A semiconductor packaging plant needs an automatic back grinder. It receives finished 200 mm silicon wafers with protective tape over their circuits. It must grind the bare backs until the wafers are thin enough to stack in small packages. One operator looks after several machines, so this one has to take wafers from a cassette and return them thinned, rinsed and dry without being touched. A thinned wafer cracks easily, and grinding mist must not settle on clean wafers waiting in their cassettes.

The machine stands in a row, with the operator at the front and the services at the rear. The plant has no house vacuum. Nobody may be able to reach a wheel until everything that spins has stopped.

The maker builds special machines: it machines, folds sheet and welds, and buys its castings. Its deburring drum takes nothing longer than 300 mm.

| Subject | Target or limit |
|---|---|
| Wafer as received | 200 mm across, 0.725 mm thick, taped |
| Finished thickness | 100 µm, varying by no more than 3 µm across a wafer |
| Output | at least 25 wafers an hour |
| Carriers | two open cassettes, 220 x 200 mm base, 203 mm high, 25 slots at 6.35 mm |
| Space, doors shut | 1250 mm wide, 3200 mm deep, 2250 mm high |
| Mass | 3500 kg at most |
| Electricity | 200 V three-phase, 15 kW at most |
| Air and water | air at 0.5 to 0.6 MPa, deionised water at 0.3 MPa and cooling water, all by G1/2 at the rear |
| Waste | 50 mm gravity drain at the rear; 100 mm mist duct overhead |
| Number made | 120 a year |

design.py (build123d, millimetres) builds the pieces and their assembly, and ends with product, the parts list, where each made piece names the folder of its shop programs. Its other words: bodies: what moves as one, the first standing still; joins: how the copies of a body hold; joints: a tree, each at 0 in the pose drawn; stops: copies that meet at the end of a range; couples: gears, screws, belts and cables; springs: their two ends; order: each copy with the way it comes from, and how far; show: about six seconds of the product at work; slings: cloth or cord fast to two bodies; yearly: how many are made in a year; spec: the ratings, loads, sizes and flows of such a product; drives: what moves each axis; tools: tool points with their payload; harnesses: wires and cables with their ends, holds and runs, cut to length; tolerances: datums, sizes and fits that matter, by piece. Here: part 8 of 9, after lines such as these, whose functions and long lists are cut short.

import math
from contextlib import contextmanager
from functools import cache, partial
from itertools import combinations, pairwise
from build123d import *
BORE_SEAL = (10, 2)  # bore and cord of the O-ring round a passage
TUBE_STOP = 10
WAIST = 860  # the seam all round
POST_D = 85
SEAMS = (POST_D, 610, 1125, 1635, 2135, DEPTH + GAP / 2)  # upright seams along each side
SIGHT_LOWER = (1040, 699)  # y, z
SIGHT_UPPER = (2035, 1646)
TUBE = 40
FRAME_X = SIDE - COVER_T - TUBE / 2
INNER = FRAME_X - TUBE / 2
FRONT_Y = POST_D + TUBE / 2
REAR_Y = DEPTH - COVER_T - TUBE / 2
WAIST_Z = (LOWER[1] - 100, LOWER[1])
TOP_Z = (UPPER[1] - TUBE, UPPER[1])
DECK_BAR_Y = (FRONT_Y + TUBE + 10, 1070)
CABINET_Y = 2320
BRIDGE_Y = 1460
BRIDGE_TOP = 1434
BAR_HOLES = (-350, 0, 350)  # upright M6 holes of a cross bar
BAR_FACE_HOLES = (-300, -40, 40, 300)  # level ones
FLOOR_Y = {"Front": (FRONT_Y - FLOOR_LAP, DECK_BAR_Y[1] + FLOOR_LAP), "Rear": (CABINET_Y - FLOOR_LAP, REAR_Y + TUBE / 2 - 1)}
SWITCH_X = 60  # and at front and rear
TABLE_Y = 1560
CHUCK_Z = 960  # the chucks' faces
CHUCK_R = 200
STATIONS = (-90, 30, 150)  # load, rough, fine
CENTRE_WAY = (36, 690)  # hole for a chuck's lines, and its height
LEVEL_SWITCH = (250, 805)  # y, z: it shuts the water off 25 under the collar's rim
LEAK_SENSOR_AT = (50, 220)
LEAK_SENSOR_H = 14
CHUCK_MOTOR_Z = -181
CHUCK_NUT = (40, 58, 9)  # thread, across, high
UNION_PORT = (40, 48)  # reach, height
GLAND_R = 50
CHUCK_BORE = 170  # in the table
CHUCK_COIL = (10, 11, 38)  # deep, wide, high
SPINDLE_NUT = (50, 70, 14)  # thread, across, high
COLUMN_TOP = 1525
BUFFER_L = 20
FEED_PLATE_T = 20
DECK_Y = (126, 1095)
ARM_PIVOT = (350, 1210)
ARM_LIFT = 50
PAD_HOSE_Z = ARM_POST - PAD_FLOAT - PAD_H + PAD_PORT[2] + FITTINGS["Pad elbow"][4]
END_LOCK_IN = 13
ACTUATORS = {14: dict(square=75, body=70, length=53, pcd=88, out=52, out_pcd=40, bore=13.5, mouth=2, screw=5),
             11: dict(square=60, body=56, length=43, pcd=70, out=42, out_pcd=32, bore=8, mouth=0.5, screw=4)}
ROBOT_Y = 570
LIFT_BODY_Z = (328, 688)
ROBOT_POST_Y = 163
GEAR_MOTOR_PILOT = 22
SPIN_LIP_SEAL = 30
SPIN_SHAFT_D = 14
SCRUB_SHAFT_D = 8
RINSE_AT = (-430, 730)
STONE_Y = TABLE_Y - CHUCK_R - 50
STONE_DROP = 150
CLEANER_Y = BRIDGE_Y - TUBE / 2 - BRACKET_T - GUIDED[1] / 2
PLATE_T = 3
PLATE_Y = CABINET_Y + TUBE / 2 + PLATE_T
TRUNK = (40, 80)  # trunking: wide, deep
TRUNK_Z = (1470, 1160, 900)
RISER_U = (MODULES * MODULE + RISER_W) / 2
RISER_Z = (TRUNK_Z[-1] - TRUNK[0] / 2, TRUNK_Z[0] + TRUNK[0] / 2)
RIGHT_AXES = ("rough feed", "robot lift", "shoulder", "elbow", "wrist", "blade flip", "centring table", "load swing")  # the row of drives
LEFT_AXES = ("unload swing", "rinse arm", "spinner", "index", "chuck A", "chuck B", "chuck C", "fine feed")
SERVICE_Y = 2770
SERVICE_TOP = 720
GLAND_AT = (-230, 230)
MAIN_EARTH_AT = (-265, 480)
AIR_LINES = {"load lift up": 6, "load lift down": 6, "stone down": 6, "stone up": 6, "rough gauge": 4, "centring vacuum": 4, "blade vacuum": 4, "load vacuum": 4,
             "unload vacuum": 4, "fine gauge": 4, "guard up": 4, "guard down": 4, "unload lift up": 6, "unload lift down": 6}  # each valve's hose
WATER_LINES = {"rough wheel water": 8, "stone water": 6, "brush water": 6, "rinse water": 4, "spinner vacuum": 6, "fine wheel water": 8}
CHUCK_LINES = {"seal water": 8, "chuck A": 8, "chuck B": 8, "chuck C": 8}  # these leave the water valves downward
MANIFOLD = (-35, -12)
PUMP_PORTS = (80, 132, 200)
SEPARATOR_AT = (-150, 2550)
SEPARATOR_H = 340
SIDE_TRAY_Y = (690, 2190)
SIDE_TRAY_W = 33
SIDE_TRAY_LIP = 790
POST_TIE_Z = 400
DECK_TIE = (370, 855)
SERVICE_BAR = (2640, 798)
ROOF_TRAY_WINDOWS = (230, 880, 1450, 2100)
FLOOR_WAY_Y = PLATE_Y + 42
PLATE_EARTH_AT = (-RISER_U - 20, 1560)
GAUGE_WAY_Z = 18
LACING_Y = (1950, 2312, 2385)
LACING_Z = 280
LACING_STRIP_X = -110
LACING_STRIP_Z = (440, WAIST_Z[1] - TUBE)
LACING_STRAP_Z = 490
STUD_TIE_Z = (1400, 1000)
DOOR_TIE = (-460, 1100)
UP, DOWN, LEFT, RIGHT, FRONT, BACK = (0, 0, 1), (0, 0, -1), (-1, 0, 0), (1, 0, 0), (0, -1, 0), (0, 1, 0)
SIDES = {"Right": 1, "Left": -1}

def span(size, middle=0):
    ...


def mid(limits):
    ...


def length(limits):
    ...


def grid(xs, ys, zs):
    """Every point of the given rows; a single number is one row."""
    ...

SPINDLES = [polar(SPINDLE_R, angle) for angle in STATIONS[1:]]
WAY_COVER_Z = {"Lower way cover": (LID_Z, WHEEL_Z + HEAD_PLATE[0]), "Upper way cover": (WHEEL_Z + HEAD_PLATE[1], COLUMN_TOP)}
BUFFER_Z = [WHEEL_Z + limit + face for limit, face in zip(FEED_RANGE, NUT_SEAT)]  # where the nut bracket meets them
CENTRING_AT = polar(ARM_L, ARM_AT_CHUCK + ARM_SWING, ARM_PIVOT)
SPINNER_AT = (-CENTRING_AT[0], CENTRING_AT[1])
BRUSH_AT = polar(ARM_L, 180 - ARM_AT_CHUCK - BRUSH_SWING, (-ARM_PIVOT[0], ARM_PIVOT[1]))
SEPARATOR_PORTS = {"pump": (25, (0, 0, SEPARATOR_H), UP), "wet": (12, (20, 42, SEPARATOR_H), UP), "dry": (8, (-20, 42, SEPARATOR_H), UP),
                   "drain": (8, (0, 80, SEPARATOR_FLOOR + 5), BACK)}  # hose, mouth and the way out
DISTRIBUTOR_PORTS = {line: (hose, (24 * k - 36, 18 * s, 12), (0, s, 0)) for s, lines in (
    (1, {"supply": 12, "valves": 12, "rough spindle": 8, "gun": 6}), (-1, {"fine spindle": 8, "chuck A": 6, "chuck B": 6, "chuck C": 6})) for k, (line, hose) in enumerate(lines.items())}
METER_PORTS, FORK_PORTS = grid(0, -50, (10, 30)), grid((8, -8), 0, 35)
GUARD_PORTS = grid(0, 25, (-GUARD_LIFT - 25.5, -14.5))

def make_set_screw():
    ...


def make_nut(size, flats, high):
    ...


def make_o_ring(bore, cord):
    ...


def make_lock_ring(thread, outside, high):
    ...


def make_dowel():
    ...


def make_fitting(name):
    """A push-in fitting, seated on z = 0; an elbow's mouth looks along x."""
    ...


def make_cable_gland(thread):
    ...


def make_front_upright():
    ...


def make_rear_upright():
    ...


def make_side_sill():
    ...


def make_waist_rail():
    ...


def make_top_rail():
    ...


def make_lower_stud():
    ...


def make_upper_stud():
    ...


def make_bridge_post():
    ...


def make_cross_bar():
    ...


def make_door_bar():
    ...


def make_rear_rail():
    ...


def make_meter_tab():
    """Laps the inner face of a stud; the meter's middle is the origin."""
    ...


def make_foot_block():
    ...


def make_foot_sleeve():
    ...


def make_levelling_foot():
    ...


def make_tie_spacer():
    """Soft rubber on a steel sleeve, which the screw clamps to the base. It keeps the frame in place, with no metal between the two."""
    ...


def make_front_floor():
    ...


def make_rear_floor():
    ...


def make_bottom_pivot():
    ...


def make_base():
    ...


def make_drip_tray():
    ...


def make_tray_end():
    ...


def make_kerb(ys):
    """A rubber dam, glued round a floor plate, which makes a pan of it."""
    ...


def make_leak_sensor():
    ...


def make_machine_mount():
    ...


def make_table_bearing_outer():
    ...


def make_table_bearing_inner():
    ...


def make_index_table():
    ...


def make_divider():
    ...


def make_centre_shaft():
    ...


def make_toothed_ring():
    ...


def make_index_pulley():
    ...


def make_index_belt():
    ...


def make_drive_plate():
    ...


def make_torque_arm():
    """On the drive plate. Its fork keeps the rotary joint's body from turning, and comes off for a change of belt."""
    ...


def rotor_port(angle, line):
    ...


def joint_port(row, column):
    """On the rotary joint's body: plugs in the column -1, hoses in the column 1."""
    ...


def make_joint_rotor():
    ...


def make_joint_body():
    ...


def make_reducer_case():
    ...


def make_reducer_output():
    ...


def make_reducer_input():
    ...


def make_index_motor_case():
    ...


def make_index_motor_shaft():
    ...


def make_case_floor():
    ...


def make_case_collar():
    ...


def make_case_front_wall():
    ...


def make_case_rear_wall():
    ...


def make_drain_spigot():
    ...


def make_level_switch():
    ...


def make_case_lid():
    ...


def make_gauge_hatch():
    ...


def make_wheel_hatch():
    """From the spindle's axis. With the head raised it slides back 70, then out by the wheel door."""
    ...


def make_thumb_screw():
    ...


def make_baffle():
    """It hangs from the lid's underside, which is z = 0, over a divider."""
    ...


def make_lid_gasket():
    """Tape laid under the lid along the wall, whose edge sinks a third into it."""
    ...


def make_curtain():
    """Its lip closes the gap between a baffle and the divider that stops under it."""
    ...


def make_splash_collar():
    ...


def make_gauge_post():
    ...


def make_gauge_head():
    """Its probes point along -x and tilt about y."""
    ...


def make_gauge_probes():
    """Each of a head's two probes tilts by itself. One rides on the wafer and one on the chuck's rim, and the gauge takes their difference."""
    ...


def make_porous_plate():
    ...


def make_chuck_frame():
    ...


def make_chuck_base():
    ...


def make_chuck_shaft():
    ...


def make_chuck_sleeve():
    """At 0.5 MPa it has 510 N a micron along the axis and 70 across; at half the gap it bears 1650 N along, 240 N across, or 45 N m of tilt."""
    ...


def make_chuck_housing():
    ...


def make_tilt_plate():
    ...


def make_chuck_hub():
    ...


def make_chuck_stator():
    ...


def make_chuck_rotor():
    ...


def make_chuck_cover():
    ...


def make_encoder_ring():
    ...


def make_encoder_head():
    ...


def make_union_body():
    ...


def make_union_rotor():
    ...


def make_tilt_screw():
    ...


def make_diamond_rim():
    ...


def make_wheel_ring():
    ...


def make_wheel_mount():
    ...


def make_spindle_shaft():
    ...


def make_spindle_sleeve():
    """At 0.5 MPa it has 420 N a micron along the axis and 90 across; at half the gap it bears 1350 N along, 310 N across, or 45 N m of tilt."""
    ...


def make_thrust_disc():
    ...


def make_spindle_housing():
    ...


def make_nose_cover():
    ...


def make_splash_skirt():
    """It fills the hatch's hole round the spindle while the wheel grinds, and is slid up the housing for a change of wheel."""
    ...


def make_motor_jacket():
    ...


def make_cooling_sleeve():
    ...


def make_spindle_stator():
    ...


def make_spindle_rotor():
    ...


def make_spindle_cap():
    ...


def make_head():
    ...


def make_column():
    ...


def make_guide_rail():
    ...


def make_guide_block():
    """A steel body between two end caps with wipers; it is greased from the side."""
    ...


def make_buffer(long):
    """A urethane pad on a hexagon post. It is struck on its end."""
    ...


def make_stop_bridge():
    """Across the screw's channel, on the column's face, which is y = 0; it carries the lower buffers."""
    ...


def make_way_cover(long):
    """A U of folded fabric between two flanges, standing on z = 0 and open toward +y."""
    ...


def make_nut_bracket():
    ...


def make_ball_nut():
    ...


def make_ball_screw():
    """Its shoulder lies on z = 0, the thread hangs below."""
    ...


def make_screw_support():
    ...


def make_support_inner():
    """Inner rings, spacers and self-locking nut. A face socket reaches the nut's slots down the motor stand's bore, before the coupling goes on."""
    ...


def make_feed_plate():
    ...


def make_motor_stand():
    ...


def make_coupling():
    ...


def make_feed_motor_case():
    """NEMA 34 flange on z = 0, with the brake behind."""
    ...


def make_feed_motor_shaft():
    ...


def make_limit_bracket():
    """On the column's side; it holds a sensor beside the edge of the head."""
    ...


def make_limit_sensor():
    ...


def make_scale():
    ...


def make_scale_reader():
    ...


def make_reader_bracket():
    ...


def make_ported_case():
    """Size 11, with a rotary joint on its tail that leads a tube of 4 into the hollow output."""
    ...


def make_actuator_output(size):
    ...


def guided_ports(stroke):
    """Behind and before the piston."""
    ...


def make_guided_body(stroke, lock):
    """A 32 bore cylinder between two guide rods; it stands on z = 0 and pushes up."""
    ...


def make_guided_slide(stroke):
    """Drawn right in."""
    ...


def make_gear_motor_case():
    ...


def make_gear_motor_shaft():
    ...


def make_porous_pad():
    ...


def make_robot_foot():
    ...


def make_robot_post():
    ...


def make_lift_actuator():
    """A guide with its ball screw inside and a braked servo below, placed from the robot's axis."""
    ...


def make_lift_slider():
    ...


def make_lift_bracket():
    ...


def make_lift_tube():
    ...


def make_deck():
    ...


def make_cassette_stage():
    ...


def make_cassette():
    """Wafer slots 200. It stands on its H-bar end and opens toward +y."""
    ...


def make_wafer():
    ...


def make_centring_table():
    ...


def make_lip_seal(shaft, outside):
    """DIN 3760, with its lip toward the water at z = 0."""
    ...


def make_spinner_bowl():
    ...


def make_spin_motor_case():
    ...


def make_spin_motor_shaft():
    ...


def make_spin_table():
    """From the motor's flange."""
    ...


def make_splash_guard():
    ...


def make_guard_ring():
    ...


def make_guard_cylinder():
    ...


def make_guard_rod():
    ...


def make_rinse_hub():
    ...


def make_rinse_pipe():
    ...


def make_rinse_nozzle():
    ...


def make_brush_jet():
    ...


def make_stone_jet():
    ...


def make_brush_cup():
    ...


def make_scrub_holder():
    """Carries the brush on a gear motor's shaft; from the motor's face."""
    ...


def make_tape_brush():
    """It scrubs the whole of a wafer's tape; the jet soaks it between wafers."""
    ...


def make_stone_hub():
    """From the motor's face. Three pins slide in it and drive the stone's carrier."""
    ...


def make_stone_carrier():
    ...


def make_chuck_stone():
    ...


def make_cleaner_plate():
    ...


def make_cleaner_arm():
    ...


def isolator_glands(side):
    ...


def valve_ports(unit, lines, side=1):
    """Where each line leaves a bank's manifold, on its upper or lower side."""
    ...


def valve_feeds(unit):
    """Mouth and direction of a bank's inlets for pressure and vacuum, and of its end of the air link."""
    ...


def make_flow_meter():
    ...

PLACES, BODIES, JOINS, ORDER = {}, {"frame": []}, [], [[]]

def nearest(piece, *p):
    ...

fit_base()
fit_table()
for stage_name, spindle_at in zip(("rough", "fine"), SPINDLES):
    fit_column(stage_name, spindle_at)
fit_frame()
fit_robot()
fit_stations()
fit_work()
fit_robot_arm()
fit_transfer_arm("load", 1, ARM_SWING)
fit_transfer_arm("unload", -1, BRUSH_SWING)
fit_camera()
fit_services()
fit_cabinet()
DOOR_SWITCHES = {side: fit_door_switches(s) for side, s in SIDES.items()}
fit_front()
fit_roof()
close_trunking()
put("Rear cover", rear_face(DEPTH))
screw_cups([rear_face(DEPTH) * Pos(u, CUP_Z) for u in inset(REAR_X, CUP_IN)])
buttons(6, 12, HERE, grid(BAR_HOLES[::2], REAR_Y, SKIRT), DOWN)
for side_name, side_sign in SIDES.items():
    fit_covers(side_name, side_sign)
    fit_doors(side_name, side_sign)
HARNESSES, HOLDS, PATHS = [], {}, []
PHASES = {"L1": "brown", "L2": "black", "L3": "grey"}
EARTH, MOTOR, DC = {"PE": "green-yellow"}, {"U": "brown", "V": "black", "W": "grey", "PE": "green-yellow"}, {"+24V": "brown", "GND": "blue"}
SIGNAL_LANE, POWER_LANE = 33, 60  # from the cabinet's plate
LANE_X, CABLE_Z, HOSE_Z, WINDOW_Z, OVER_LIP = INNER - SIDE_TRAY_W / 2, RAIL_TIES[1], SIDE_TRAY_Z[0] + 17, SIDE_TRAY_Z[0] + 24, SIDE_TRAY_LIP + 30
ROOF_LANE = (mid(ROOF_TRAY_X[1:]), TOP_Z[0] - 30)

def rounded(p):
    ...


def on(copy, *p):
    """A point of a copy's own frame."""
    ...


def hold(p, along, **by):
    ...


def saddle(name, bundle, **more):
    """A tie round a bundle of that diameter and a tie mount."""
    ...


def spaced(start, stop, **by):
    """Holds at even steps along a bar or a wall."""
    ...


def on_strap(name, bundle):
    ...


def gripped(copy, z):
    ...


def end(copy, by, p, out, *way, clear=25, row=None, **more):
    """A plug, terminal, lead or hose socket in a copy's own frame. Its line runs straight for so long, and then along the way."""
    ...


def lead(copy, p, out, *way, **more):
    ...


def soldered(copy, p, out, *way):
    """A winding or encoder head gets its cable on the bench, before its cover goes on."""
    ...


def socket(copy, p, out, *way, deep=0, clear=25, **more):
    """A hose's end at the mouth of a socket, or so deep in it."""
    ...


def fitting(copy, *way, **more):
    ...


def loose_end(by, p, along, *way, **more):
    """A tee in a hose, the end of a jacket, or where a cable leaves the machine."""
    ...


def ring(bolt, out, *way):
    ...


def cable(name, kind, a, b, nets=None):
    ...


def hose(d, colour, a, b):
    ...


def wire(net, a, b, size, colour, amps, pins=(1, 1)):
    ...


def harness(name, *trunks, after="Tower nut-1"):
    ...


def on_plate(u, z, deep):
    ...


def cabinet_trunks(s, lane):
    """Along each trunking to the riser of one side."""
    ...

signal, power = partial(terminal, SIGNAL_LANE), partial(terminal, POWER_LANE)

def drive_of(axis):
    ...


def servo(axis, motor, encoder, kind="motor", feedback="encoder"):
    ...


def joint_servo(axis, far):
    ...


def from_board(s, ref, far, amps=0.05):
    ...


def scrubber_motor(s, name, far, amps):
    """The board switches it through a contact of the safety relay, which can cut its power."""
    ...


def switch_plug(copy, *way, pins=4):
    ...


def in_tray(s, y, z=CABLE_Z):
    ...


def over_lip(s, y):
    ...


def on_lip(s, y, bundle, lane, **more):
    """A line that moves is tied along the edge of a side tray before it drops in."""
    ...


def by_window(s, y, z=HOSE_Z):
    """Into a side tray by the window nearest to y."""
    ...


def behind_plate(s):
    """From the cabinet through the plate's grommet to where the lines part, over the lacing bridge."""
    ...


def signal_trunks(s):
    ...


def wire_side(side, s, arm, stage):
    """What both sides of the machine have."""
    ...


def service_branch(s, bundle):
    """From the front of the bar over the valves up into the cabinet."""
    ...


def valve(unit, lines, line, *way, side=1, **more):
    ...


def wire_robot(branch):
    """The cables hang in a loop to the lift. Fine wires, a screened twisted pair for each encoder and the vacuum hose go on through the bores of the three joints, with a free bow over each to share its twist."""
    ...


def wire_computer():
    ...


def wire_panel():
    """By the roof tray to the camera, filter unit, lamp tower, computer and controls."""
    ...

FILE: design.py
def over_bridge(y, z, bundle, lane):
    """Along the cleaner's bar and down its right post."""
    post, side = nearest("Bridge post", FRAME_X, BRIDGE_Y, 0), BRIDGE_Y + 0.6 * (y - BRIDGE_Y)
    return (*spaced(*grid((120, 400), y, z), tie=nearest("Cross bar", 0, BRIDGE_Y, BRIDGE_TOP)), (INNER - 35, y, z - 10), (INNER - 12, y, z - 45),
            *spaced(*grid(INNER - bundle / 2, side, (z - 90, WAIST + 150)), tie=post), (LANE_X, side + 5, OVER_LIP), in_tray(1, BRIDGE_Y + 50, lane))


def wire_right():
    x, z = ROOF_LANE
    roof = [behind_plate(1)[-1], (x, ROOF_TRAY_WINDOWS[-1] + 60, z - 60), (x, ROOF_TRAY_WINDOWS[-1] - 30, z), (x, FRONT_Y, z)]
    with harness("Right cables", *signal_trunks(1), roof):
        wire_side("Right", 1, "load", "rough")
        wire_panel()
        branch = ((250, SERVICE_BAR[0] - 35, SERVICE_BAR[1] - 70), (285, SERVICE_BAR[0] - 30, SERVICE_BAR[1] - 32), *service_branch(1, 15))
        strap = (on_strap("valve cables", 11), (200, SERVICE_BAR[0] + 25, LACING_STRAP_Z + 80), *branch)
        under = ((148, SERVICE_Y - 28, LACING_STRAP_Z - 55), (168, SERVICE_Y - 58, LACING_STRAP_Z - 76), (194, SERVICE_Y - 88, LACING_STRAP_Z - 50))
        wire_robot(branch)
        cable("air valves", "node", signal("Controller-1", -1, 0, 35, "pluggable 5.08 4"), end("Air valves-1", "M12 4", (-95, -50, mid(MANIFOLD)), FRONT, *under, *strap, clear=60, keyed="marker sleeve"))
        cable("water valves", "node", signal("Controller-1", -1, 1, 35, "pluggable 5.08 4"), end("Water valves-1", "M12 4", (-195, 0, mid(MANIFOLD)), LEFT, (220, SERVICE_Y - 55, LACING_STRAP_Z - 95), *strap, clear=35, keyed="marker sleeve"))
        cable("pump", "pump", signal("Terminal row-1", -1, -1, 24, pitch=5), lead("Vacuum pump-1", (0, -20, 195), UP, (240, SERVICE_BAR[0] - 80, 660), *branch, clear=100))
        joint_servo("centring table", lead("Ported servo case-1", (ACTUATORS[11]["body"] / 2, 0, -35), RIGHT, saddle("deck", 5.8), (LANE_X - 35, DECK_TIE[1] + 5, OVER_LIP + 8), *over_lip(1, CENTRING_AT[1] + 50)))
        post = ((85, ROBOT_Y + ROBOT_POST_Y - 35, POST_TIE_Z - 110), saddle("robot post", 11), (70, ROBOT_Y + ROBOT_POST_Y, 600), (330, ROBOT_Y + ROBOT_POST_Y, 660), *by_window(1, 740, CABLE_Z))
        servo("robot lift", *(lead("Lift actuator-1", (30, 82, LIFT_BODY_Z[0] - drop), RIGHT, *post, clear=40) for drop in (90, 130)))
        from_board(1, "J14", lead("Lift actuator-1", (43, 100, LIFT_BODY_Z[0] + 10), RIGHT, *post[1:]))
        cable("front leak", "sensor", signal("Controller-1", -1, -1, 68, "pluggable 3.81 3"), lead("Leak sensor-2", (0, 0, LEAK_SENSOR_H), UP, *post, clear=60))
        cable("case level", "sensor", signal("Controller-1", -1, 0, 68, "pluggable 3.81 3"),
              lead("Level switch-1", (0, 0, 7), UP, (LANE_X + 5, TABLE_Y + LEVEL_SWITCH[0] + 25, LEVEL_SWITCH[1]), in_tray(1, TABLE_Y + LEVEL_SWITCH[0] + 130), clear=15))
        bridge = over_bridge(BRIDGE_Y + TUBE / 2 + 4, BRIDGE_TOP - TUBE / 2, 8, CABLE_Z)
        scrubber_motor(1, "chuck stone", lead("Gear motor case-2", (0, 0, -85), DOWN, (45, STONE_Y + 10, BRIDGE_TOP + 40), (150, BRIDGE_Y - 95, BRIDGE_TOP + 55), (235, BRIDGE_Y - 40, BRIDGE_TOP + 12),
                                 hold((290, BRIDGE_Y - 5, BRIDGE_TOP + 2), (1, 0.65, 0), tie=nearest("Cross bar", 0, BRIDGE_Y, BRIDGE_TOP)),
                                 (340, BRIDGE_Y + 26, BRIDGE_TOP + 2), (370, BRIDGE_Y + 28, BRIDGE_TOP - 17), *bridge[2:], clear=100), 1)
        from_board(1, "J13", lead("Cleaner cylinder-1", (20, 0, 0), DOWN, (45, BRIDGE_Y, BRIDGE_TOP + 20), (80, BRIDGE_Y + 28, BRIDGE_TOP - 5), *bridge, clear=45))
        door = (saddle("fan", 5.4, after="Cabinet fan-1"), (INNER - 90, REAR_Y - 20, mid((DOOR_TIE[1], STUD_TIE_Z[0]))), saddle("hinge", 5.4), (INNER - 12, REAR_Y - 20, TRUNK_Z[0]), (INNER - 12, REAR_Y - 100, RISER_Z[1] + 40),
                (RISER_U + 10, PLATE_Y + TRUNK[1], RISER_Z[1] + 45), (RISER_U, PLATE_Y + SIGNAL_LANE, RISER_Z[1]))
        cable("fan", "24 V", signal("Terminal row-1", -1, 2, 24, pitch=5), end("Cabinet fan-1", "pluggable 5.08 2", (-86, -20, -40), LEFT, *door, clear=55, row=BACK, after="Cabinet fan-1"))


def wire_chucks():
    """Each chuck's lines run through the centre shaft to the rotary joint's rotor, and turn with the table as a whole."""
    for k, (letter, angle) in enumerate(zip("ABC", STATIONS), 1):
        name, housing, level = "chuck " + letter, f"Chuck housing-{k}", CENTRE_WAY[1] - CHUCK_Z
        with harness(f"Chuck {letter} lines", after="Chuck base-3"):
            bush = gripped(f"Cable bush-{k}", 7)
            rising = (on(housing, 10 - CHUCK_R, 9, level - 24), on(housing, 26 - CHUCK_R, 2, level - 5), bush)
            ways = [(gripped(f"Gland M12-{2 * k - 1 + n}", 10), on(housing, 0, s * GLAND_R, level - 35), on(housing, -80, s * 20, level - 20), bush) for n, s in enumerate((1, -1))]
            motor, encoder = (lead("Joint rotor-1", rotor_port(angle, line), UP, *rising, clear=35) for line in ("motor", "encoder"))
            air, vacuum = (socket("Joint rotor-1", rotor_port(angle, line), UP, *rising) for line in ("air", "vacuum"))
            cable(name, "motor", motor, soldered(f"Chuck stator-{k}", (0, GLAND_R, CHUCK_MOTOR_Z - CHUCK_COIL[2] / 2), DOWN, *ways[0]))
            cable(name, "ring", encoder, soldered(f"Encoder head-{k}", (0, -GLAND_R, -10), UP, *ways[1]))
            hose(6, "blue", air, fitting(f"Tube fitting-{k}", bush, clear=32))
            hose(8, "clear", vacuum, socket(f"Union body-{k}", (UNION_PORT[0], 0, UNION_PORT[1]), RIGHT, bush, clear=0))


def wire_table():
    """The chucks' lines from the cabinet and the valves end on the rotary joint's body, which stands still."""
    y, z = SERVICE_BAR[0], LACING_Z + 15
    ties = [hold((0, at, z), BACK, tie="Lacing bar-1") for at in (LACING_Y[0] + 30, LACING_Y[1] - 16)]  # where a hand gets into the base
    rising = spaced(*grid(LACING_STRIP_X, CABINET_Y + 14, (LACING_STRIP_Z[0] + 25, LACING_STRIP_Z[1] - 110)), tie="Lacing strip-1")
    trunk = ((0, TABLE_Y + 290, z + 25), *ties, (-20, CABINET_Y + 40, z + 5), (-85, CABINET_Y + 45, z + 65), *rising,
             (LACING_STRIP_X - 25, CABINET_Y + 20, CABLE_Z - 15), (LACING_STRIP_X - 90, CABINET_Y + 5, CABLE_Z + 12), saddle("table", 19),
             (-RISER_U + 20, CABINET_Y + 30, CABLE_Z + 10), (-RISER_U, PLATE_Y + SIGNAL_LANE, WAIST_Z[1] - 20))

    def plug(row, pins):
        return end("Joint body-1", f"M12 {pins}", joint_port(row, -1), BACK, *trunk, clear=45, keyed="marker sleeve")

    for k, name in enumerate(("chuck A", "chuck B", "chuck C")):
        air, vacuum = (socket("Joint body-1", joint_port(2 * k + n, 1), BACK, *trunk, clear=60) for n in (0, 1))
        servo(name, plug(2 * k, 4), plug(2 * k + 1, 8), feedback="ring")
        hose(6, "blue", socket("Air distributor-1", *DISTRIBUTOR_PORTS[name][1:], (-285, CABINET_Y + 45, 650), (LACING_STRIP_X - 50, CABINET_Y + 25, 650), rising[1], clear=55), air)
        hose(8, "clear", valve("Water valves", CHUCK_LINES, name, (60, y, z - 5), (60, y - 220, z), ties[-1], side=-1, clear=32), vacuum)
    to_bar = ((LEAK_SENSOR_AT[0], LACING_Y[0] - 100, z), ties[0])
    servo("index", *(end("Index motor case-1", by, (0, 49, at), BACK, (80, TABLE_Y, 350), *to_bar) for by, at in (("M17 4", -45), ("M12 4", -84))), "index")
    cable("table angle", "encoder", signal("Controller-1", 1, 0, 35, "pluggable 3.81 4"), plug(6, 4))
    cable("leak", "sensor", signal("Controller-1", 1, -1, 68, "pluggable 3.81 3"), lead("Leak sensor-1", (0, 0, LEAK_SENSOR_H), UP, *to_bar, clear=120))
    cable("rear leak", "sensor", signal("Controller-1", 1, 2, 35, "pluggable 3.81 3"), lead("Leak sensor-3", (0, 0, LEAK_SENSOR_H), UP, rising[0], clear=200))
    from_board(-1, "J14", lead("Water separator-1", (0, -50, SEPARATOR_H - 15), UP, (LACING_STRIP_X, CABINET_Y + 50, rising[1][2] - 70), rising[1], clear=40), 0.2)


def wire_left():
    with harness("Left cables", *signal_trunks(-1)):
        wire_side("Left", -1, "unload", "fine")
        wire_table()
        from_board(-1, "J4", signal("Contactor-3", 1, 0, 62, pitch=8), 0.25)
        from_board(-1, "J11", lead("Air regulator-1", (-38, 35, -50), BACK, (-200, SERVICE_BAR[0] - 45, SERVICE_TOP - 10), (-280, SERVICE_BAR[0] - 30, SERVICE_BAR[1] - 20), *service_branch(-1, 5)))
        x, y = SPINNER_AT
        joint_servo("rinse arm", lead("Ported servo case-2", (0, ACTUATORS[11]["body"] / 2, -35), BACK, *over_lip(-1, y - 25), clear=20))
        from_board(-1, "J13", lead("Guard cylinder-1", (-12, 17.75, -30), BACK, *over_lip(-1, y + 75)))
        servo("spinner", *(lead("Spin motor case-1", p, DOWN, (x - 70, y + 60, CABLE_Z + 15), *over_lip(-1, y + 130), clear=reach) for p, reach in (((13, 35, -36), 70), ((0, 35, -58), 45))))
        scrubber_motor(-1, "tape brush", lead("Gear motor case-1", (0, 0, -85), DOWN, (-120, DECK_BAR_Y[1], CABLE_Z + 8), saddle("brush", 4), (-LANE_X + 10, DECK_BAR_Y[1] + 10, SIDE_TRAY_LIP + 8), in_tray(-1, DECK_BAR_Y[1] + 60)), 1)


def pipe_side(side, s, stage, arm, bar, air_way):
    """Air, cooling and wheel water for a spindle, and the hoses of a gauge and a transfer arm. Gives the far ends of the cooling hoses."""
    k, (x, y), top = (3 - s) // 2, (s * SPINDLES[0][0], TABLE_Y + SPINDLES[0][1]), COLUMN_TOP + FEED_PLATE_T
    stud = [saddle(f"{side} stud {z}", 19) for z in STUD_TIE_Z]
    down = (*stud, (s * LANE_X, SEAMS[4] + 20, WAIST), in_tray(s, SIDE_TRAY_Y[1] + 60, HOSE_Z))
    arches = [((s * (INNER - 50), SEAMS[4] - 150, top + 50 + rise), (s * (INNER - 25), SEAMS[4] - 20, top + rise), *down) for rise in (0, 20, 40)]
    upper, lower = (nearest("Flow meter", s * INNER, *spot) for spot in (SIGHT_UPPER, SIGHT_LOWER))
    air = fitting(f"Air elbow-{k}", (x + 130 * s, y - 30, top + 70), *arches[2], clear=330)
    hose(8, "blue", air, socket("Air distributor-1", *DISTRIBUTOR_PORTS[stage + " spindle"][1:], *air_way, clear=70))
    meter = [socket(lower, p, FRONT, (s * (INNER - 25), SIGHT_LOWER[0] - 90, 600), (s * (INNER - 75), SIGHT_LOWER[0] - 140, 700), *by_window(s, SIGHT_LOWER[0] - 100), clear=50) for p in METER_PORTS]
    hose(8, "clear", water_valve(stage + " wheel water", bar), meter[0])
    hose(8, "clear", meter[1], socket(f"Union body-{3 + k}", (UNION_PORT[0], 0, UNION_PORT[1]), RIGHT, (x - 20, y + 140, top + 30), (x + 110 * s, y + 170, top + 90), *arches[1], clear=70))
    hose(4, "blue", air_valve(stage + " gauge", bar), socket(f"Gauge head-{k}", (15, 0, GAUGE_WAY_Z - 5), RIGHT, (s * LANE_X, TABLE_Y, OVER_LIP), in_tray(s, TABLE_Y + 30, HOSE_Z),
                                                             clear=35, after=f"Gauge head-{k}"))
    cylinder, seat, post = f"Arm cylinder-{k}", f"Swing seat-{k}", f"Arm post-{k}"
    for line, p in zip(("up", "down"), guided_ports(ARM_LIFT)):
        hose(6, "blue", air_valve(f"{arm} lift {line}", bar), socket(cylinder, p, BACK, on(cylinder, 100 * s, 55, 20), *by_window(s, ARM_PIVOT[1] + 130), clear=28))
    hose(4, "clear", air_valve(arm + " vacuum", bar), fitting(f"Pad elbow-{k}", on(post, 0, 0, PAD_HOSE_Z), on(seat, 0, 0, 11), on(seat, -4, -85, 12), (s * LANE_X, DECK_Y[1] + 50, WAIST + 30),
                                                              (s * LANE_X, DECK_Y[1] + 85, OVER_LIP - 10), *on_lip(s, ARM_PIVOT[1] + 55, 4, HOSE_Z)))
    return (fitting(f"Water elbow-{2 * k - 1}", (x + 110 * s, y + 150, top + 60), *arches[0], clear=170), socket(upper, METER_PORTS[1], FRONT, (s * (INNER - 15), SEAMS[4] - 30, top - 40), *down, clear=45))


def air_valve(line, bar):
    x = on("Air valves-1", *valve_ports("Air valves", AIR_LINES)[line])[0]
    return valve("Air valves", AIR_LINES, line, (x + (bar[0][0] - x) / 4, SERVICE_BAR[0] + 60, SERVICE_TOP + 5), *bar, clear=28)


def water_valve(line, bar):
    return valve("Water valves", WATER_LINES, line, *rising_to(bar), clear=35)


def cooling_fork(k, port, bar):
    strap, *way = rising_to(bar)
    return socket(f"Cooling fork-{k}", FORK_PORTS[port], UP, (strap[0], SERVICE_BAR[0] - 5, LACING_STRAP_Z - 125), (strap[0], strap[1] - 10, LACING_STRAP_Z - 45), strap, *way, clear=60)


def rising_to(bar):
    """From the strap over the water valves to the service bar."""
    s, y = math.copysign(1, bar[0][0]), SERVICE_BAR[0]
    strap = on_strap("right hoses" if s > 0 else "left hoses", 19)
    return strap, (strap[0], y + 25, LACING_STRAP_Z + 80), (strap[0] + 25 * s, y, SERVICE_TOP - 20), *bar


def pipe_machine():
    (y, top), beam = SERVICE_BAR, nearest("Cross bar", 0, *SERVICE_BAR)
    z = top - TUBE - 16
    right, left = bars = [((x, y, z), *spaced(*grid((x + 50 * s, 360 * s), y, z), tie=beam)) for s, x in ((1, 190), (-1, -70))]
    across = ((-240, y - 65, z - 10), (-180, y - 32, top - 26), *spaced(*grid(span(260), y - TUBE / 2 - 6, top - TUBE / 2), tie=beam), (190, y - 25, z + 10), right[1])  # from the reservoir to the right side
    trunks = [[bar[-1], (s * (LANE_X - 20), y - 10, z), in_tray(s, y - 160, HOSE_Z - 8), in_tray(s, CABINET_Y, HOSE_Z), in_tray(s, SIDE_TRAY_Y[0], HOSE_Z)] for s, bar in zip((1, -1), bars)]
    tail = (0, 0, -ACTUATORS[11]["length"] - 14)
    with harness("Right hoses", trunks[0]):
        for k, far in enumerate(pipe_side("Right", 1, "rough", "load", right, across), 1):
            hose(8, "green", cooling_fork(k, 0, right), far)
        hose(4, "clear", air_valve("centring vacuum", right), socket("Ported servo case-1", tail, DOWN, *by_window(1, CENTRING_AT[1]), clear=40))
        bridge = over_bridge(BRIDGE_Y - TUBE / 2 - 6.5, BRIDGE_TOP - TUBE / 2, 13, HOSE_Z)[1:]  # no tie under the water hose's loop
        for line, p in zip(("down", "up"), guided_ports(STONE_DROP)):
            hose(6, "blue", air_valve("stone " + line, right), socket("Cleaner cylinder-1", p, BACK, on("Cleaner cylinder-1", 75, 55, p[2] - 10), (195, BRIDGE_Y - 35, BRIDGE_TOP - 30), *bridge, clear=27))
        hose(6, "clear", water_valve("stone water", right), fitting("Tube fitting-5", (75, CLEANER_Y - 85, BRIDGE_TOP - 70), (110, CLEANER_Y - 50, BRIDGE_TOP + 50), (195, BRIDGE_Y - 38, BRIDGE_TOP), *bridge, clear=60))
        hose(6, "blue", socket("Air distributor-1", *DISTRIBUTOR_PORTS["gun"][1:], across[0], clear=50),
             end("Hose elbow-1", "fitting", (0, 0, -20), DOWN, in_tray(1, POST_D - 20, CABLE_Z), in_tray(1, FRONT_Y + 100, HOSE_Z),
                    (INNER - SIDE_TRAY_W, SIDE_TRAY_Y[0] - 60, SIDE_TRAY_LIP), *on_lip(1, SIDE_TRAY_Y[0] + 50, 6, HOSE_Z, after="@cover frame"), clear=30, after="Hose elbow-1"))
    with harness("Left hoses", trunks[1]):
        for k, far in enumerate(pipe_side("Left", -1, "fine", "unload", left, [in_tray(-1, CABINET_Y - 20, HOSE_Z)]), 1):
            hose(8, "green", cooling_fork(k, 1, left), far)
        x, front = SPINNER_AT
        hose(4, "clear", water_valve("rinse water", left), socket("Ported servo case-2", tail, DOWN, (10 - LANE_X, RINSE_AT[1] + 20, WINDOW_Z), in_tray(-1, RINSE_AT[1] + 80, HOSE_Z), clear=38))
        hose(6, "clear", water_valve("spinner vacuum", left), socket("Spin motor case-1", (0, 0, -102), DOWN, (x - 110, front + 70, WINDOW_Z - 8), *by_window(-1, front + 100), clear=50))
        for line, p in zip(("up", "down"), GUARD_PORTS):
            hose(4, "blue", air_valve("guard " + line, left), socket("Guard cylinder-1", p, BACK, *by_window(-1, front + 100)))
        hose(6, "clear", water_valve("brush water", left), fitting("Tube fitting-4", (x - 100, BRUSH_AT[1] + 10, WINDOW_Z), *by_window(-1, BRUSH_AT[1]), clear=60))
        tee = (x - 100, front + 150, WINDOW_Z + 8)
        first = loose_end("splice", tee, RIGHT, (SIDE_TRAY_W + 35 - INNER, tee[1] + 10, WINDOW_Z), *by_window(-1, BRUSH_AT[1]))
        hose(12, "black", fitting("Bowl drain-1", tee, clear=60, deep=16), first)
        hose(10, "black", fitting("Cup drain-1", tee, clear=55, deep=16), first)
        tee = on("Service port-3", 0, 0, -60)
        second = loose_end("splice", tee, BACK, (tee[0] - 40, y, tee[2] + 10), (tee[0] - 70, y - 5, 400), (tee[0] - 5, y, 690), *left[2:])
        hose(12, "black", first, second)
        hose(8, "black", socket("Water separator-1", *SEPARATOR_PORTS["drain"][1:], tee), second)
        hose(12, "black", second, socket("Service port-3", (0, 0, -25), DOWN, tee, clear=0, deep=TUBE_STOP))


def pipe_cooling_returns():
    for k, (side, s) in enumerate(SIDES.items(), 1):
        x, y, top = s * SPINDLES[0][0], TABLE_Y + SPINDLES[0][1], COLUMN_TOP + FEED_PLATE_T
        between = (x + 170 * s, y + 110, top + 30)
        with harness(side + " cooling return"):
            hose(8, "green", fitting(f"Water elbow-{2 * k}", (x + 90 * s, y - 30, top + 40), between, clear=150),
                 socket(nearest("Flow meter", s * INNER, *SIGHT_UPPER), METER_PORTS[0], FRONT, (s * (INNER - 20), SIGHT_UPPER[0] - 90, top - 10), between, clear=55))


def pipe_services():
    """The short hoses between ports, regulator, reservoir, valves, separator and pump."""
    y, (x, middle), (air, water) = SERVICE_BAR[0], SEPARATOR_AT, (valve_feeds(unit) for unit in ("Air valves", "Water valves"))
    inlet, (outlet, suction) = ((0, 0, -25), DOWN), ((p, UP) for p in grid(span(PUMP_PORTS[0]), *PUMP_PORTS[1:]))
    for name, d, colour, a, way, b in (
            ("Air supply", 12, "blue", ("Service port-1", *inlet), [(-370, y + 40, 330)], ("Air regulator-1", (73, 0, -50), RIGHT)),
            ("Reservoir feed", 12, "blue", ("Air regulator-1", (-73, 0, -50), LEFT), [(-110, y - 20, 620), (-300, y - 40, 640)], ("Air distributor-1", *DISTRIBUTOR_PORTS["supply"][1:])),
            ("Valve air", 12, "blue", ("Air valves-1", *air[0]), [(-120, y - 40, 650), (-280, y - 70, 660)], ("Air distributor-1", *DISTRIBUTOR_PORTS["valves"][1:])),
            ("Blow-off air", 8, "blue", ("Air valves-1", *air[2]), [(-75, y + 103, 478)], ("Water valves-1", *water[2])),
            ("Water supply", 12, "clear", ("Service port-2", *inlet), [(-250, y + 10, 240), (-325, y + 50, 300)], ("Water valves-1", *water[0])),
            ("Wet vacuum", 12, "clear", ("Water valves-1", *water[1]), [(-250, y, 270), (-250, y - 20, 480), (-190, y - 30, 540)], ("Water separator-1", *SEPARATOR_PORTS["wet"][1:])),
            ("Dry vacuum", 8, "clear", ("Air valves-1", *air[1]), [(-90, y + 30, 510)], ("Water separator-1", *SEPARATOR_PORTS["dry"][1:])),
            ("Seal water", 8, "clear", ("Water valves-1", valve_ports("Water valves", CHUCK_LINES, -1)["seal water"], FRONT), [(290, y + 105, 275)], ("Vacuum pump-1", (0, 175, 95), BACK)),
            ("Suction", 25, "grey", ("Vacuum pump-1", *suction), [(330, middle + 20, 600), (x + 80, middle, 620)], ("Water separator-1", *SEPARATOR_PORTS["pump"][1:])),
            ("Exhaust", 25, "grey", ("Vacuum pump-1", *outlet), [(210, middle + 30, 460), (150, middle - 10, 360), (150, middle + 20, 220)], ("Exhaust port-1", *inlet))):
        with harness(name):
            hose(d, colour, socket(*a, *way, clear=4 * d, deep=TUBE_STOP), socket(*b, way[-1], clear=4 * d, deep=TUBE_STOP))


def wire_power():
    x, y, z = -GLAND_AT[0], SERVICE_BAR[0] + TUBE / 2, SERVICE_BAR[1] - TUBE / 2
    rise = ((x + 40, y + 50, SERVICE_TOP + 32), (325, y + 36, z - 8), hold((390, y + 12.5, z), RIGHT, tie=nearest("Cross bar", 0, *SERVICE_BAR)), (RISER_U - 10, y + 14, z + 28), (RISER_U, y - 60, z + 45),
            (RISER_U, FLOOR_WAY_Y + 25, z + 45), (RISER_U, FLOOR_WAY_Y + 16, WAIST_Z[1] + 10), on_plate(-RISER_U, TRUNK_Z[-1], POWER_LANE))
    with harness("Power", *cabinet_trunks(1, POWER_LANE)):
        def poles(copy, side, count=3):
            return [(power(copy, side, module - 1, 38), 1) for module in range(count)]

        def pins(name):
            return [(name, pin) for pin in (1, 2, 3)]

        def feed(name, size, amps, *stations):
            for first, second in pairwise(stations):
                for (phase, colour), a, b in zip(PHASES.items(), first, second):
                    wire(f"{name} {phase}", a[0], b[0], f"{size} mm2", colour, amps, (a[1], b[1]))

        def earth(size, *stations):
            for a, b in pairwise(stations):
                wire("PE", a[0], b[0], f"{size} mm2", "green-yellow", 0, (a[1], b[1]))

        def pair(a, b, size, amps, nets=DC):
            for pin, (net, colour) in enumerate(zip(nets, DC.values()), 1):
                wire(net, a, b, f"{size} mm2", colour, amps, (pin, pin))

        def row(side, module, deep=50):
            return power("Terminal row-1", side, module, deep, pitch=5)

        jacket, strap = (x, y + 5, 400), on_strap("mains", 15)
        strip = loose_end("strip", jacket, UP, (x, y - 5, GLAND_AT[1] + 70), (x, y + 40, GLAND_AT[1] + 3), gripped("Mains gland-1", 7))
        cable("works", ("4x16 cable", 20, {**PHASES, **EARTH}, 35), loose_end("open", on("Mains gland-1", 0, 0, 35), FRONT, gripped("Mains gland-1", 7)), strip)
        below, above = ([(end("Isolator contacts-1", "ferrule", p, (0, side, 0), *way, clear=40), 1) for p in isolator_glands(side)] for side, way in ((-1, [strap, (*strap[:2], strap[2] - 25), (*jacket[:2], jacket[2] + 25), jacket]), (1, rise)))
        feed("works", 16, 35, pins(strip), below)
        beside = (x + 50, y + 50, 600)
        bolt = (ring(nearest("Earth bolt", -MAIN_EARTH_AT[0], SERVICE_Y, MAIN_EARTH_AT[1]), UP, beside, rise[0]), 1)
        PATHS.append((strip, [rounded(p) for p in (jacket, (x + 60, y, 560), (x + 60, y + 15, 630), beside)]))
        earth(16, (strip, 4), bolt, (row(1, -2), 1))
        earth(6, (row(1, -2, 24), 1), (ring(nearest("Earth bolt", BAR_FACE_HOLES[-1], y, z), DOWN, (x + 60, y + 35, SERVICE_TOP - 40), rise[0]), 1))
        earth(6, (row(1, -1), 1), (ring(nearest("Earth bolt", *on_plate(*PLATE_EARTH_AT, 0)), DOWN, on_plate(-RISER_U, TRUNK_Z[0] - 40, POWER_LANE)), 1))
        breakers = [f"Branch breaker-{k}" for k in range(1, 6)]
        feed("isolated", 16, 35, above, poles("Main breaker-1", 1))
        feed("main", 16, 35, poles("Main breaker-1", -1), poles("Contactor-2", -1))
        feed("main", 10, 6, *(poles(copy, -1) for copy in ("Contactor-2", *breakers[3:])))
        feed("between", 16, 30, poles("Contactor-2", 1), poles("Contactor-1", 1))
        feed("enabled", 10, 30, *(poles(copy, -1) for copy in ("Contactor-1", *breakers[2::-1])))
        for k, s in enumerate((1, -1), 1):
            inverter = power(f"Spindle inverter-{k}", -1, 3 * s, 50, pitch=9)
            feed(f"branch {k}", 6, 18, poles(breakers[k - 1], 1), pins(inverter))
            earth(6, (row(1, k - 2, 24), 1), (inverter, 4))
        drives = [drive_of(axis) for axis in RIGHT_AXES + LEFT_AXES]
        plugs = [power(copy, 1, 0, 81, "pluggable 5.08 4") for copy in drives]
        feed("branch 3", 1.5, 8, poles(breakers[2], 1), *map(pins, plugs))
        earth(1.5, (row(1, 0), 1), *((plug, 4) for plug in plugs))
        feed("filter", 1.5, 3.6, poles(breakers[3], 1), poles("Contactor-3", 1))
        feed("filter", 1.5, 0.3, poles("Contactor-3", 1, 2), pins(row(-1, -2)))
        feed("pump", 1.5, 3.6, poles("Contactor-3", -1), pins(row(-1, -1)))
        mains = power("Control supply-1", 1, 0, 45, pitch=8)
        feed("branch 5", 1.5, 2.5, poles(breakers[4], 1, 2), pins(mains))
        earth(1.5, (row(1, 1), 1), (mains, 3))
        pair(power("Control supply-1", -1, 0, 45, pitch=8), row(-1, 0), 4, 15)
        pair(row(1, 2), power("Controller-1", 1, 2, 60, "pluggable 5.08 2"), 1.5, 8)
        pair(row(1, 2, 24), power("Safety relay-1", 1, 1, 40, "pluggable 3.81 2"), 0.75, 1)
        pair(power("Safety relay-1", 1, 1, 52, "pluggable 3.81 2"), power("Controller-1", 1, 1, 35, "pluggable 3.81 2"), 0.75, 0.05, ("guards shut", "reset"))
        pair(power("Safety relay-1", 1, 1, 28, "pluggable 3.81 2"), power("Controller-1", 1, 1, 60, "pluggable 3.81 2"), 0.75, 0.05, ("standstill 1", "standstill 2"))
        for k in (1, 2):
            pair(power("Safety relay-1", 1, 1, 52 + 12 * k, "pluggable 3.81 2"), power(f"Contactor-{k}", 1, 0, 62, pitch=8), 0.75, 0.25, (f"channel {k}", "GND"))
        bus = [power("Controller-1", 1, 0, 60, "RJ45"), *(power(copy, 1, 0, deep, "RJ45") for copy in drives for deep in (43, 60)),
               *(power(f"Spindle inverter-{k}", -1, s, deep, "RJ45") for k, s, deep in ((2, -1, 50), (2, -1, 67), (1, 1, 50)))]
        for a, b in zip(bus[::2], bus[1::2]):
            cable("field bus", "network", a, b)


def wire_cabinet_doors():
    for side, s in SIDES.items():
        floor = WAIST_Z[1] + PLATE_T + 2
        with harness(side + " cabinet switch"):
            taped = hold((s * SWITCH_X, REAR_Y - 130, floor), BACK, by="tape", on="Cabinet floor-1")
            cable(side + " cabinet door", "safety", end("Safety relay-1", "pluggable 3.81 4", (-12 * s, -27.5, 115), FRONT, (s * SWITCH_X - 40, PLATE_Y + 200, floor + 10), taped, row=UP, keyed="marker sleeve", clear=70),
                  switch_plug(DOOR_SWITCHES[side][3], taped))
        copy = f"Earth socket-{(3 - s) // 2}"
        with harness(side + " wrist strap", after=f"@{side.lower()} cabinet cover"):
            corner = (s * (INNER - 30), REAR_Y - 150, TOP_Z[0] - 60)
            wire("PE", lead(copy, (0, 0, -25), DOWN, corner), ring(nearest("Earth bolt", s * BAR_HOLES[-1], REAR_Y, TOP_Z[0]), FRONT, corner), "1.5 mm2", "green-yellow", 0)


wire_power()
wire_right()
wire_left()
wire_chucks()
wire_computer()
wire_cabinet_doors()
pipe_machine()
pipe_cooling_returns()
pipe_services()


def copies(name, piece):
    return [at * piece for at in PLACES[name]]


if __name__ == "__main__":
    assembly = Compound(children=[
        *copies("Base", make_base()),  # Base
        *copies("Drip tray", make_drip_tray()),  # Drip tray
        *copies("Tray end", make_tray_end()),  # Tray end

        *copies("Mount nut", make_nut(20, 30, 18)),  # Mount nut
        *copies("Machine mount", make_machine_mount()),  # Machine mount
        *copies("Leak sensor", make_leak_sensor()),  # Leak sensor
        *copies("Drive plate", make_drive_plate()),  # Drive plate
        *copies("Reducer case", make_reducer_case()),  # Reducer case
        *copies("Reducer output", make_reducer_output()),  # Reducer output
        *copies("Reducer input", make_reducer_input()),  # Reducer input
        *copies("Index motor case", make_index_motor_case()),  # Index motor case
        *copies("Index motor shaft", make_index_motor_shaft()),  # Index motor shaft
        *copies("Index pulley", make_index_pulley()),  # Index pulley
        *copies("Case floor", make_case_floor()),  # Case floor
        *copies("Case collar", make_case_collar()),  # Case collar
        *copies("Case rear wall", make_case_rear_wall()),  # Case rear wall
        *copies("Case front wall", make_case_front_wall()),  # Case front wall
        *copies("Drain spigot", make_drain_spigot()),  # Drain spigot
        *copies("Table bearing outer", make_table_bearing_outer()),  # Table bearing outer
        *copies("Table bearing inner", make_table_bearing_inner()),  # Table bearing inner
        *copies("Index table", make_index_table()),  # Index table
        *copies("Centre shaft", make_centre_shaft()),  # Centre shaft
        *copies("Toothed ring", make_toothed_ring()),  # Toothed ring
        *copies("Joint rotor", make_joint_rotor()),  # Joint rotor
        *copies("Joint body", make_joint_body()),  # Joint body
        *copies("Torque arm", make_torque_arm()),  # Torque arm
        *copies("Index belt", make_index_belt()),  # Index belt
        *copies("Divider", make_divider()),  # Divider
        *copies("Housing seal", make_o_ring(CHUCK_BORE, 4)),  # Housing seal
        *copies("Chuck housing", make_chuck_housing()),  # Chuck housing
        *copies("Tilt plate", make_tilt_plate()),  # Tilt plate
        *copies("Chuck sleeve", make_chuck_sleeve()),  # Chuck sleeve
        *copies("Chuck shaft", make_chuck_shaft()),  # Chuck shaft
        *copies("Chuck hub", make_chuck_hub()),  # Chuck hub
        *copies("Chuck stator", make_chuck_stator()),  # Chuck stator
        *copies("Chuck rotor", make_chuck_rotor()),  # Chuck rotor
        *copies("Encoder ring", make_encoder_ring()),  # Encoder ring
        *copies("Chuck cover", make_chuck_cover()),  # Chuck cover
        *copies("Encoder head", make_encoder_head()),  # Encoder head
        *copies("Union body", make_union_body()),  # Union body
        *copies("Union rotor", make_union_rotor()),  # Union rotor
        *copies("Tilt screw", make_tilt_screw()),  # Tilt screw
        *copies("Chuck base", make_chuck_base()),  # Chuck base
        *copies("Bore seal", make_o_ring(*BORE_SEAL)),  # Bore seal
        *copies("Chuck nut", make_lock_ring(*CHUCK_NUT)),  # Chuck nut
        *copies("Gland M12", make_cable_gland(12)),  # Gland M12
        *copies("Gland M20", make_cable_gland(20)),  # Gland M20
        *copies("Tube fitting", make_fitting("Tube fitting")),  # Tube fitting
        *copies("Cup drain", make_fitting("Cup drain")),  # Cup drain
        *copies("Bowl drain", make_fitting("Bowl drain")),  # Bowl drain
        *copies("Water elbow", make_fitting("Water elbow")),  # Water elbow
        *copies("Air elbow", make_fitting("Air elbow")),  # Air elbow
        *copies("Chuck frame", make_chuck_frame()),  # Chuck frame
        *copies("Porous plate", make_porous_plate()),  # Porous plate
        *copies("Wafer", make_wafer()),  # Wafer
        *copies("Gauge post", make_gauge_post()),  # Gauge post
        *copies("Gauge head", make_gauge_head()),  # Gauge head
        *copies("Gauge probes", make_gauge_probes()),  # Gauge probes
        *copies("Case lid", make_case_lid()),  # Case lid
        *copies("Level switch", make_level_switch()),  # Level switch
        *copies("Switch nut", make_nut(12, 17, 4)),  # Switch nut
        *copies("Thumb screw", make_thumb_screw()),  # Thumb screw
        *copies("Wheel hatch", make_wheel_hatch()),  # Wheel hatch
        *copies("Gauge hatch", make_gauge_hatch()),  # Gauge hatch
        *copies("Baffle", make_baffle()),  # Baffle
        *copies("Lid gasket", make_lid_gasket()),  # Lid gasket
        *copies("Curtain", make_curtain()),  # Curtain
        *copies("Splash collar", make_splash_collar()),  # Splash collar
        *copies("Column", make_column()),  # Column
        *copies("Dowel", make_dowel()),  # Dowel
        *copies("Lower way cover", make_way_cover(length(WAY_COVER_Z["Lower way cover"]))),  # Lower way cover
        *copies("Upper way cover", make_way_cover(length(WAY_COVER_Z["Upper way cover"]))),  # Upper way cover
        *copies("Guide rail", make_guide_rail()),  # Guide rail
        *copies("Guide block", make_guide_block()),  # Guide block
        *copies("Buffer", make_buffer(BUFFER_L)),  # Buffer
        *copies("Long buffer", make_buffer(COLUMN_TOP - BUFFER_Z[1])),  # Long buffer
        *copies("Stop bridge", make_stop_bridge()),  # Stop bridge
        *copies("Head", make_head()),  # Head
        *copies("Nut bracket", make_nut_bracket()),  # Nut bracket
        *copies("Spindle housing", make_spindle_housing()),  # Spindle housing
        *copies("Spindle sleeve", make_spindle_sleeve()),  # Spindle sleeve
        *copies("Spindle shaft", make_spindle_shaft()),  # Spindle shaft
        *copies("Nose cover", make_nose_cover()),  # Nose cover
        *copies("Splash skirt", make_splash_skirt()),  # Splash skirt
        *copies("Thrust disc", make_thrust_disc()),  # Thrust disc
        *copies("Spindle nut", make_lock_ring(*SPINDLE_NUT)),  # Spindle nut
        *copies("Cooling sleeve", make_cooling_sleeve()),  # Cooling sleeve
        *copies("Jacket seal", make_o_ring(135, 3)),  # Jacket seal
        *copies("Motor jacket", make_motor_jacket()),  # Motor jacket
        *copies("Spindle stator", make_spindle_stator()),  # Spindle stator
        *copies("Spindle rotor", make_spindle_rotor()),  # Spindle rotor
        *copies("Spindle cap", make_spindle_cap()),  # Spindle cap
        *copies("Wheel mount", make_wheel_mount()),  # Wheel mount
        *copies("Wheel ring", make_wheel_ring()),  # Wheel ring
        *copies("Rough rim", make_diamond_rim()),  # Rough rim
        *copies("Ball screw", make_ball_screw()),  # Ball screw
        *copies("Ball nut", make_ball_nut()),  # Ball nut
        *copies("Feed plate", make_feed_plate()),  # Feed plate
        *copies("Screw support", make_screw_support()),  # Screw support
        *copies("Support inner", make_support_inner()),  # Support inner
        *copies("Motor stand", make_motor_stand()),  # Motor stand
        *copies("Coupling", make_coupling()),  # Coupling
        *copies("Feed motor case", make_feed_motor_case()),  # Feed motor case
        *copies("Feed motor shaft", make_feed_motor_shaft()),  # Feed motor shaft
        *copies("Scale", make_scale()),  # Scale
        *copies("Scale reader", make_scale_reader()),  # Scale reader
        *copies("Reader bracket", make_reader_bracket()),  # Reader bracket
        *copies("Limit bracket", make_limit_bracket()),  # Limit bracket
        *copies("Limit sensor", make_limit_sensor()),  # Limit sensor
        *copies("Sensor nut", make_nut(12, 17, 4)),  # Sensor nut
        *copies("Fine rim", make_diamond_rim()),  # Fine rim
        *copies("Side sill", make_side_sill()),  # Side sill
        *copies("Foot sleeve", make_foot_sleeve()),  # Foot sleeve
        *copies("Lower stud", make_lower_stud()),  # Lower stud
        *copies("Waist rail", make_waist_rail()),  # Waist rail
        *copies("Front upright", make_front_upright()),  # Front upright
        *copies("Rear upright", make_rear_upright()),  # Rear upright
        *copies("Upper stud", make_upper_stud()),  # Upper stud
        *copies("Bridge post", make_bridge_post()),  # Bridge post
        *copies("Top rail", make_top_rail()),  # Top rail
        *copies("Bottom pivot", make_bottom_pivot()),  # Bottom pivot
        *copies("Meter tab", make_meter_tab()),  # Meter tab
        *copies("Cross bar", make_cross_bar()),  # Cross bar
        *copies("Door bar", make_door_bar()),  # Door bar
        *copies("Rear rail", make_rear_rail()),  # Rear rail
        *copies("Foot block", make_foot_block()),  # Foot block
        *copies("Foot nut", make_nut(16, 24, 8)),  # Foot nut
        *copies("Levelling foot", make_levelling_foot()),  # Levelling foot
        *copies("Tie spacer", make_tie_spacer()),  # Tie spacer
        *copies("Flow meter", make_flow_meter()),  # Flow meter
        *copies("Front floor", make_front_floor()),  # Front floor
        *copies("Front kerb", make_kerb(FLOOR_Y["Front"])),  # Front kerb
        *copies("Rear floor", make_rear_floor()),  # Rear floor
        *copies("Rear kerb", make_kerb(FLOOR_Y["Rear"])),  # Rear kerb
        *copies("Robot foot", make_robot_foot()),  # Robot foot
        *copies("Robot post", make_robot_post()),  # Robot post
        *copies("Lift actuator", make_lift_actuator()),  # Lift actuator
        *copies("Lift slider", make_lift_slider()),  # Lift slider
        *copies("Lift bracket", make_lift_bracket()),  # Lift bracket
        *copies("Lift tube", make_lift_tube()),  # Lift tube
        *copies("Deck", make_deck()),  # Deck
        *copies("Cassette stage", make_cassette_stage()),  # Cassette stage
        *copies("Cassette sensor", make_limit_sensor()),  # Cassette sensor
        *copies("Ported servo case", make_ported_case()),  # Ported servo case
        *copies("Ported servo output", make_actuator_output(11)),  # Ported servo output
        *copies("Centring table", make_centring_table()),  # Centring table
        *copies("Spinner bowl", make_spinner_bowl()),  # Spinner bowl
        *copies("Spin motor case", make_spin_motor_case()),  # Spin motor case
        *copies("Spin motor shaft", make_spin_motor_shaft()),  # Spin motor shaft
        *copies("Spin table", make_spin_table()),  # Spin table
        *copies("Spin seal", make_o_ring(14, 1.5)),  # Spin seal
        *copies("Spin shaft seal", make_lip_seal(SPIN_SHAFT_D, SPIN_LIP_SEAL)),  # Spin shaft seal
        *copies("Porous pad", make_porous_pad()),  # Porous pad
        *copies("Set screw", make_set_screw()),  # Set screw
        *copies("Guard cylinder", make_guard_cylinder()),  # Guard cylinder
        *copies("Guard rod", make_guard_rod()),  # Guard rod
        *copies("Splash guard", make_splash_guard()),  # Splash guard
        *copies("Guard ring", make_guard_ring()),  # Guard ring
        *copies("Rinse hub", make_rinse_hub()),  # Rinse hub
        *copies("Rinse pipe", make_rinse_pipe()),  # Rinse pipe
        *copies("Rinse nozzle", make_rinse_nozzle()),  # Rinse nozzle
        *copies("Brush cup", make_brush_cup()),  # Brush cup
        *copies("Brush shaft seal", make_lip_seal(SCRUB_SHAFT_D, GEAR_MOTOR_PILOT)),  # Brush shaft seal
        *copies("Brush jet", make_brush_jet()),  # Brush jet
        *copies("Stone jet", make_stone_jet()),  # Stone jet
        *copies("Gear motor case", make_gear_motor_case()),  # Gear motor case
        *copies("Gear motor shaft", make_gear_motor_shaft()),  # Gear motor shaft
        *copies("Scrub holder", make_scrub_holder()),  # Scrub holder
        *copies("Tape brush", make_tape_brush()),  # Tape brush
        *copies("Cleaner plate", make_cleaner_plate()),  # Cleaner plate
        *copies("Cleaner cylinder", make_guided_body(STONE_DROP, END_LOCK_IN)),  # Cleaner cylinder
        *copies("Cleaner slide", make_guided_slide(STONE_DROP)),  # Cleaner slide
        *copies("Cleaner arm", make_cleaner_arm()),  # Cleaner arm
        *copies("Chuck stone", make_chuck_stone()),  # Chuck stone
        *copies("Stone hub", make_stone_hub()),  # Stone hub
        *copies("Stone carrier", make_stone_carrier()),  # Stone carrier
        *copies("Cassette", make_cassette()),  # Cassette
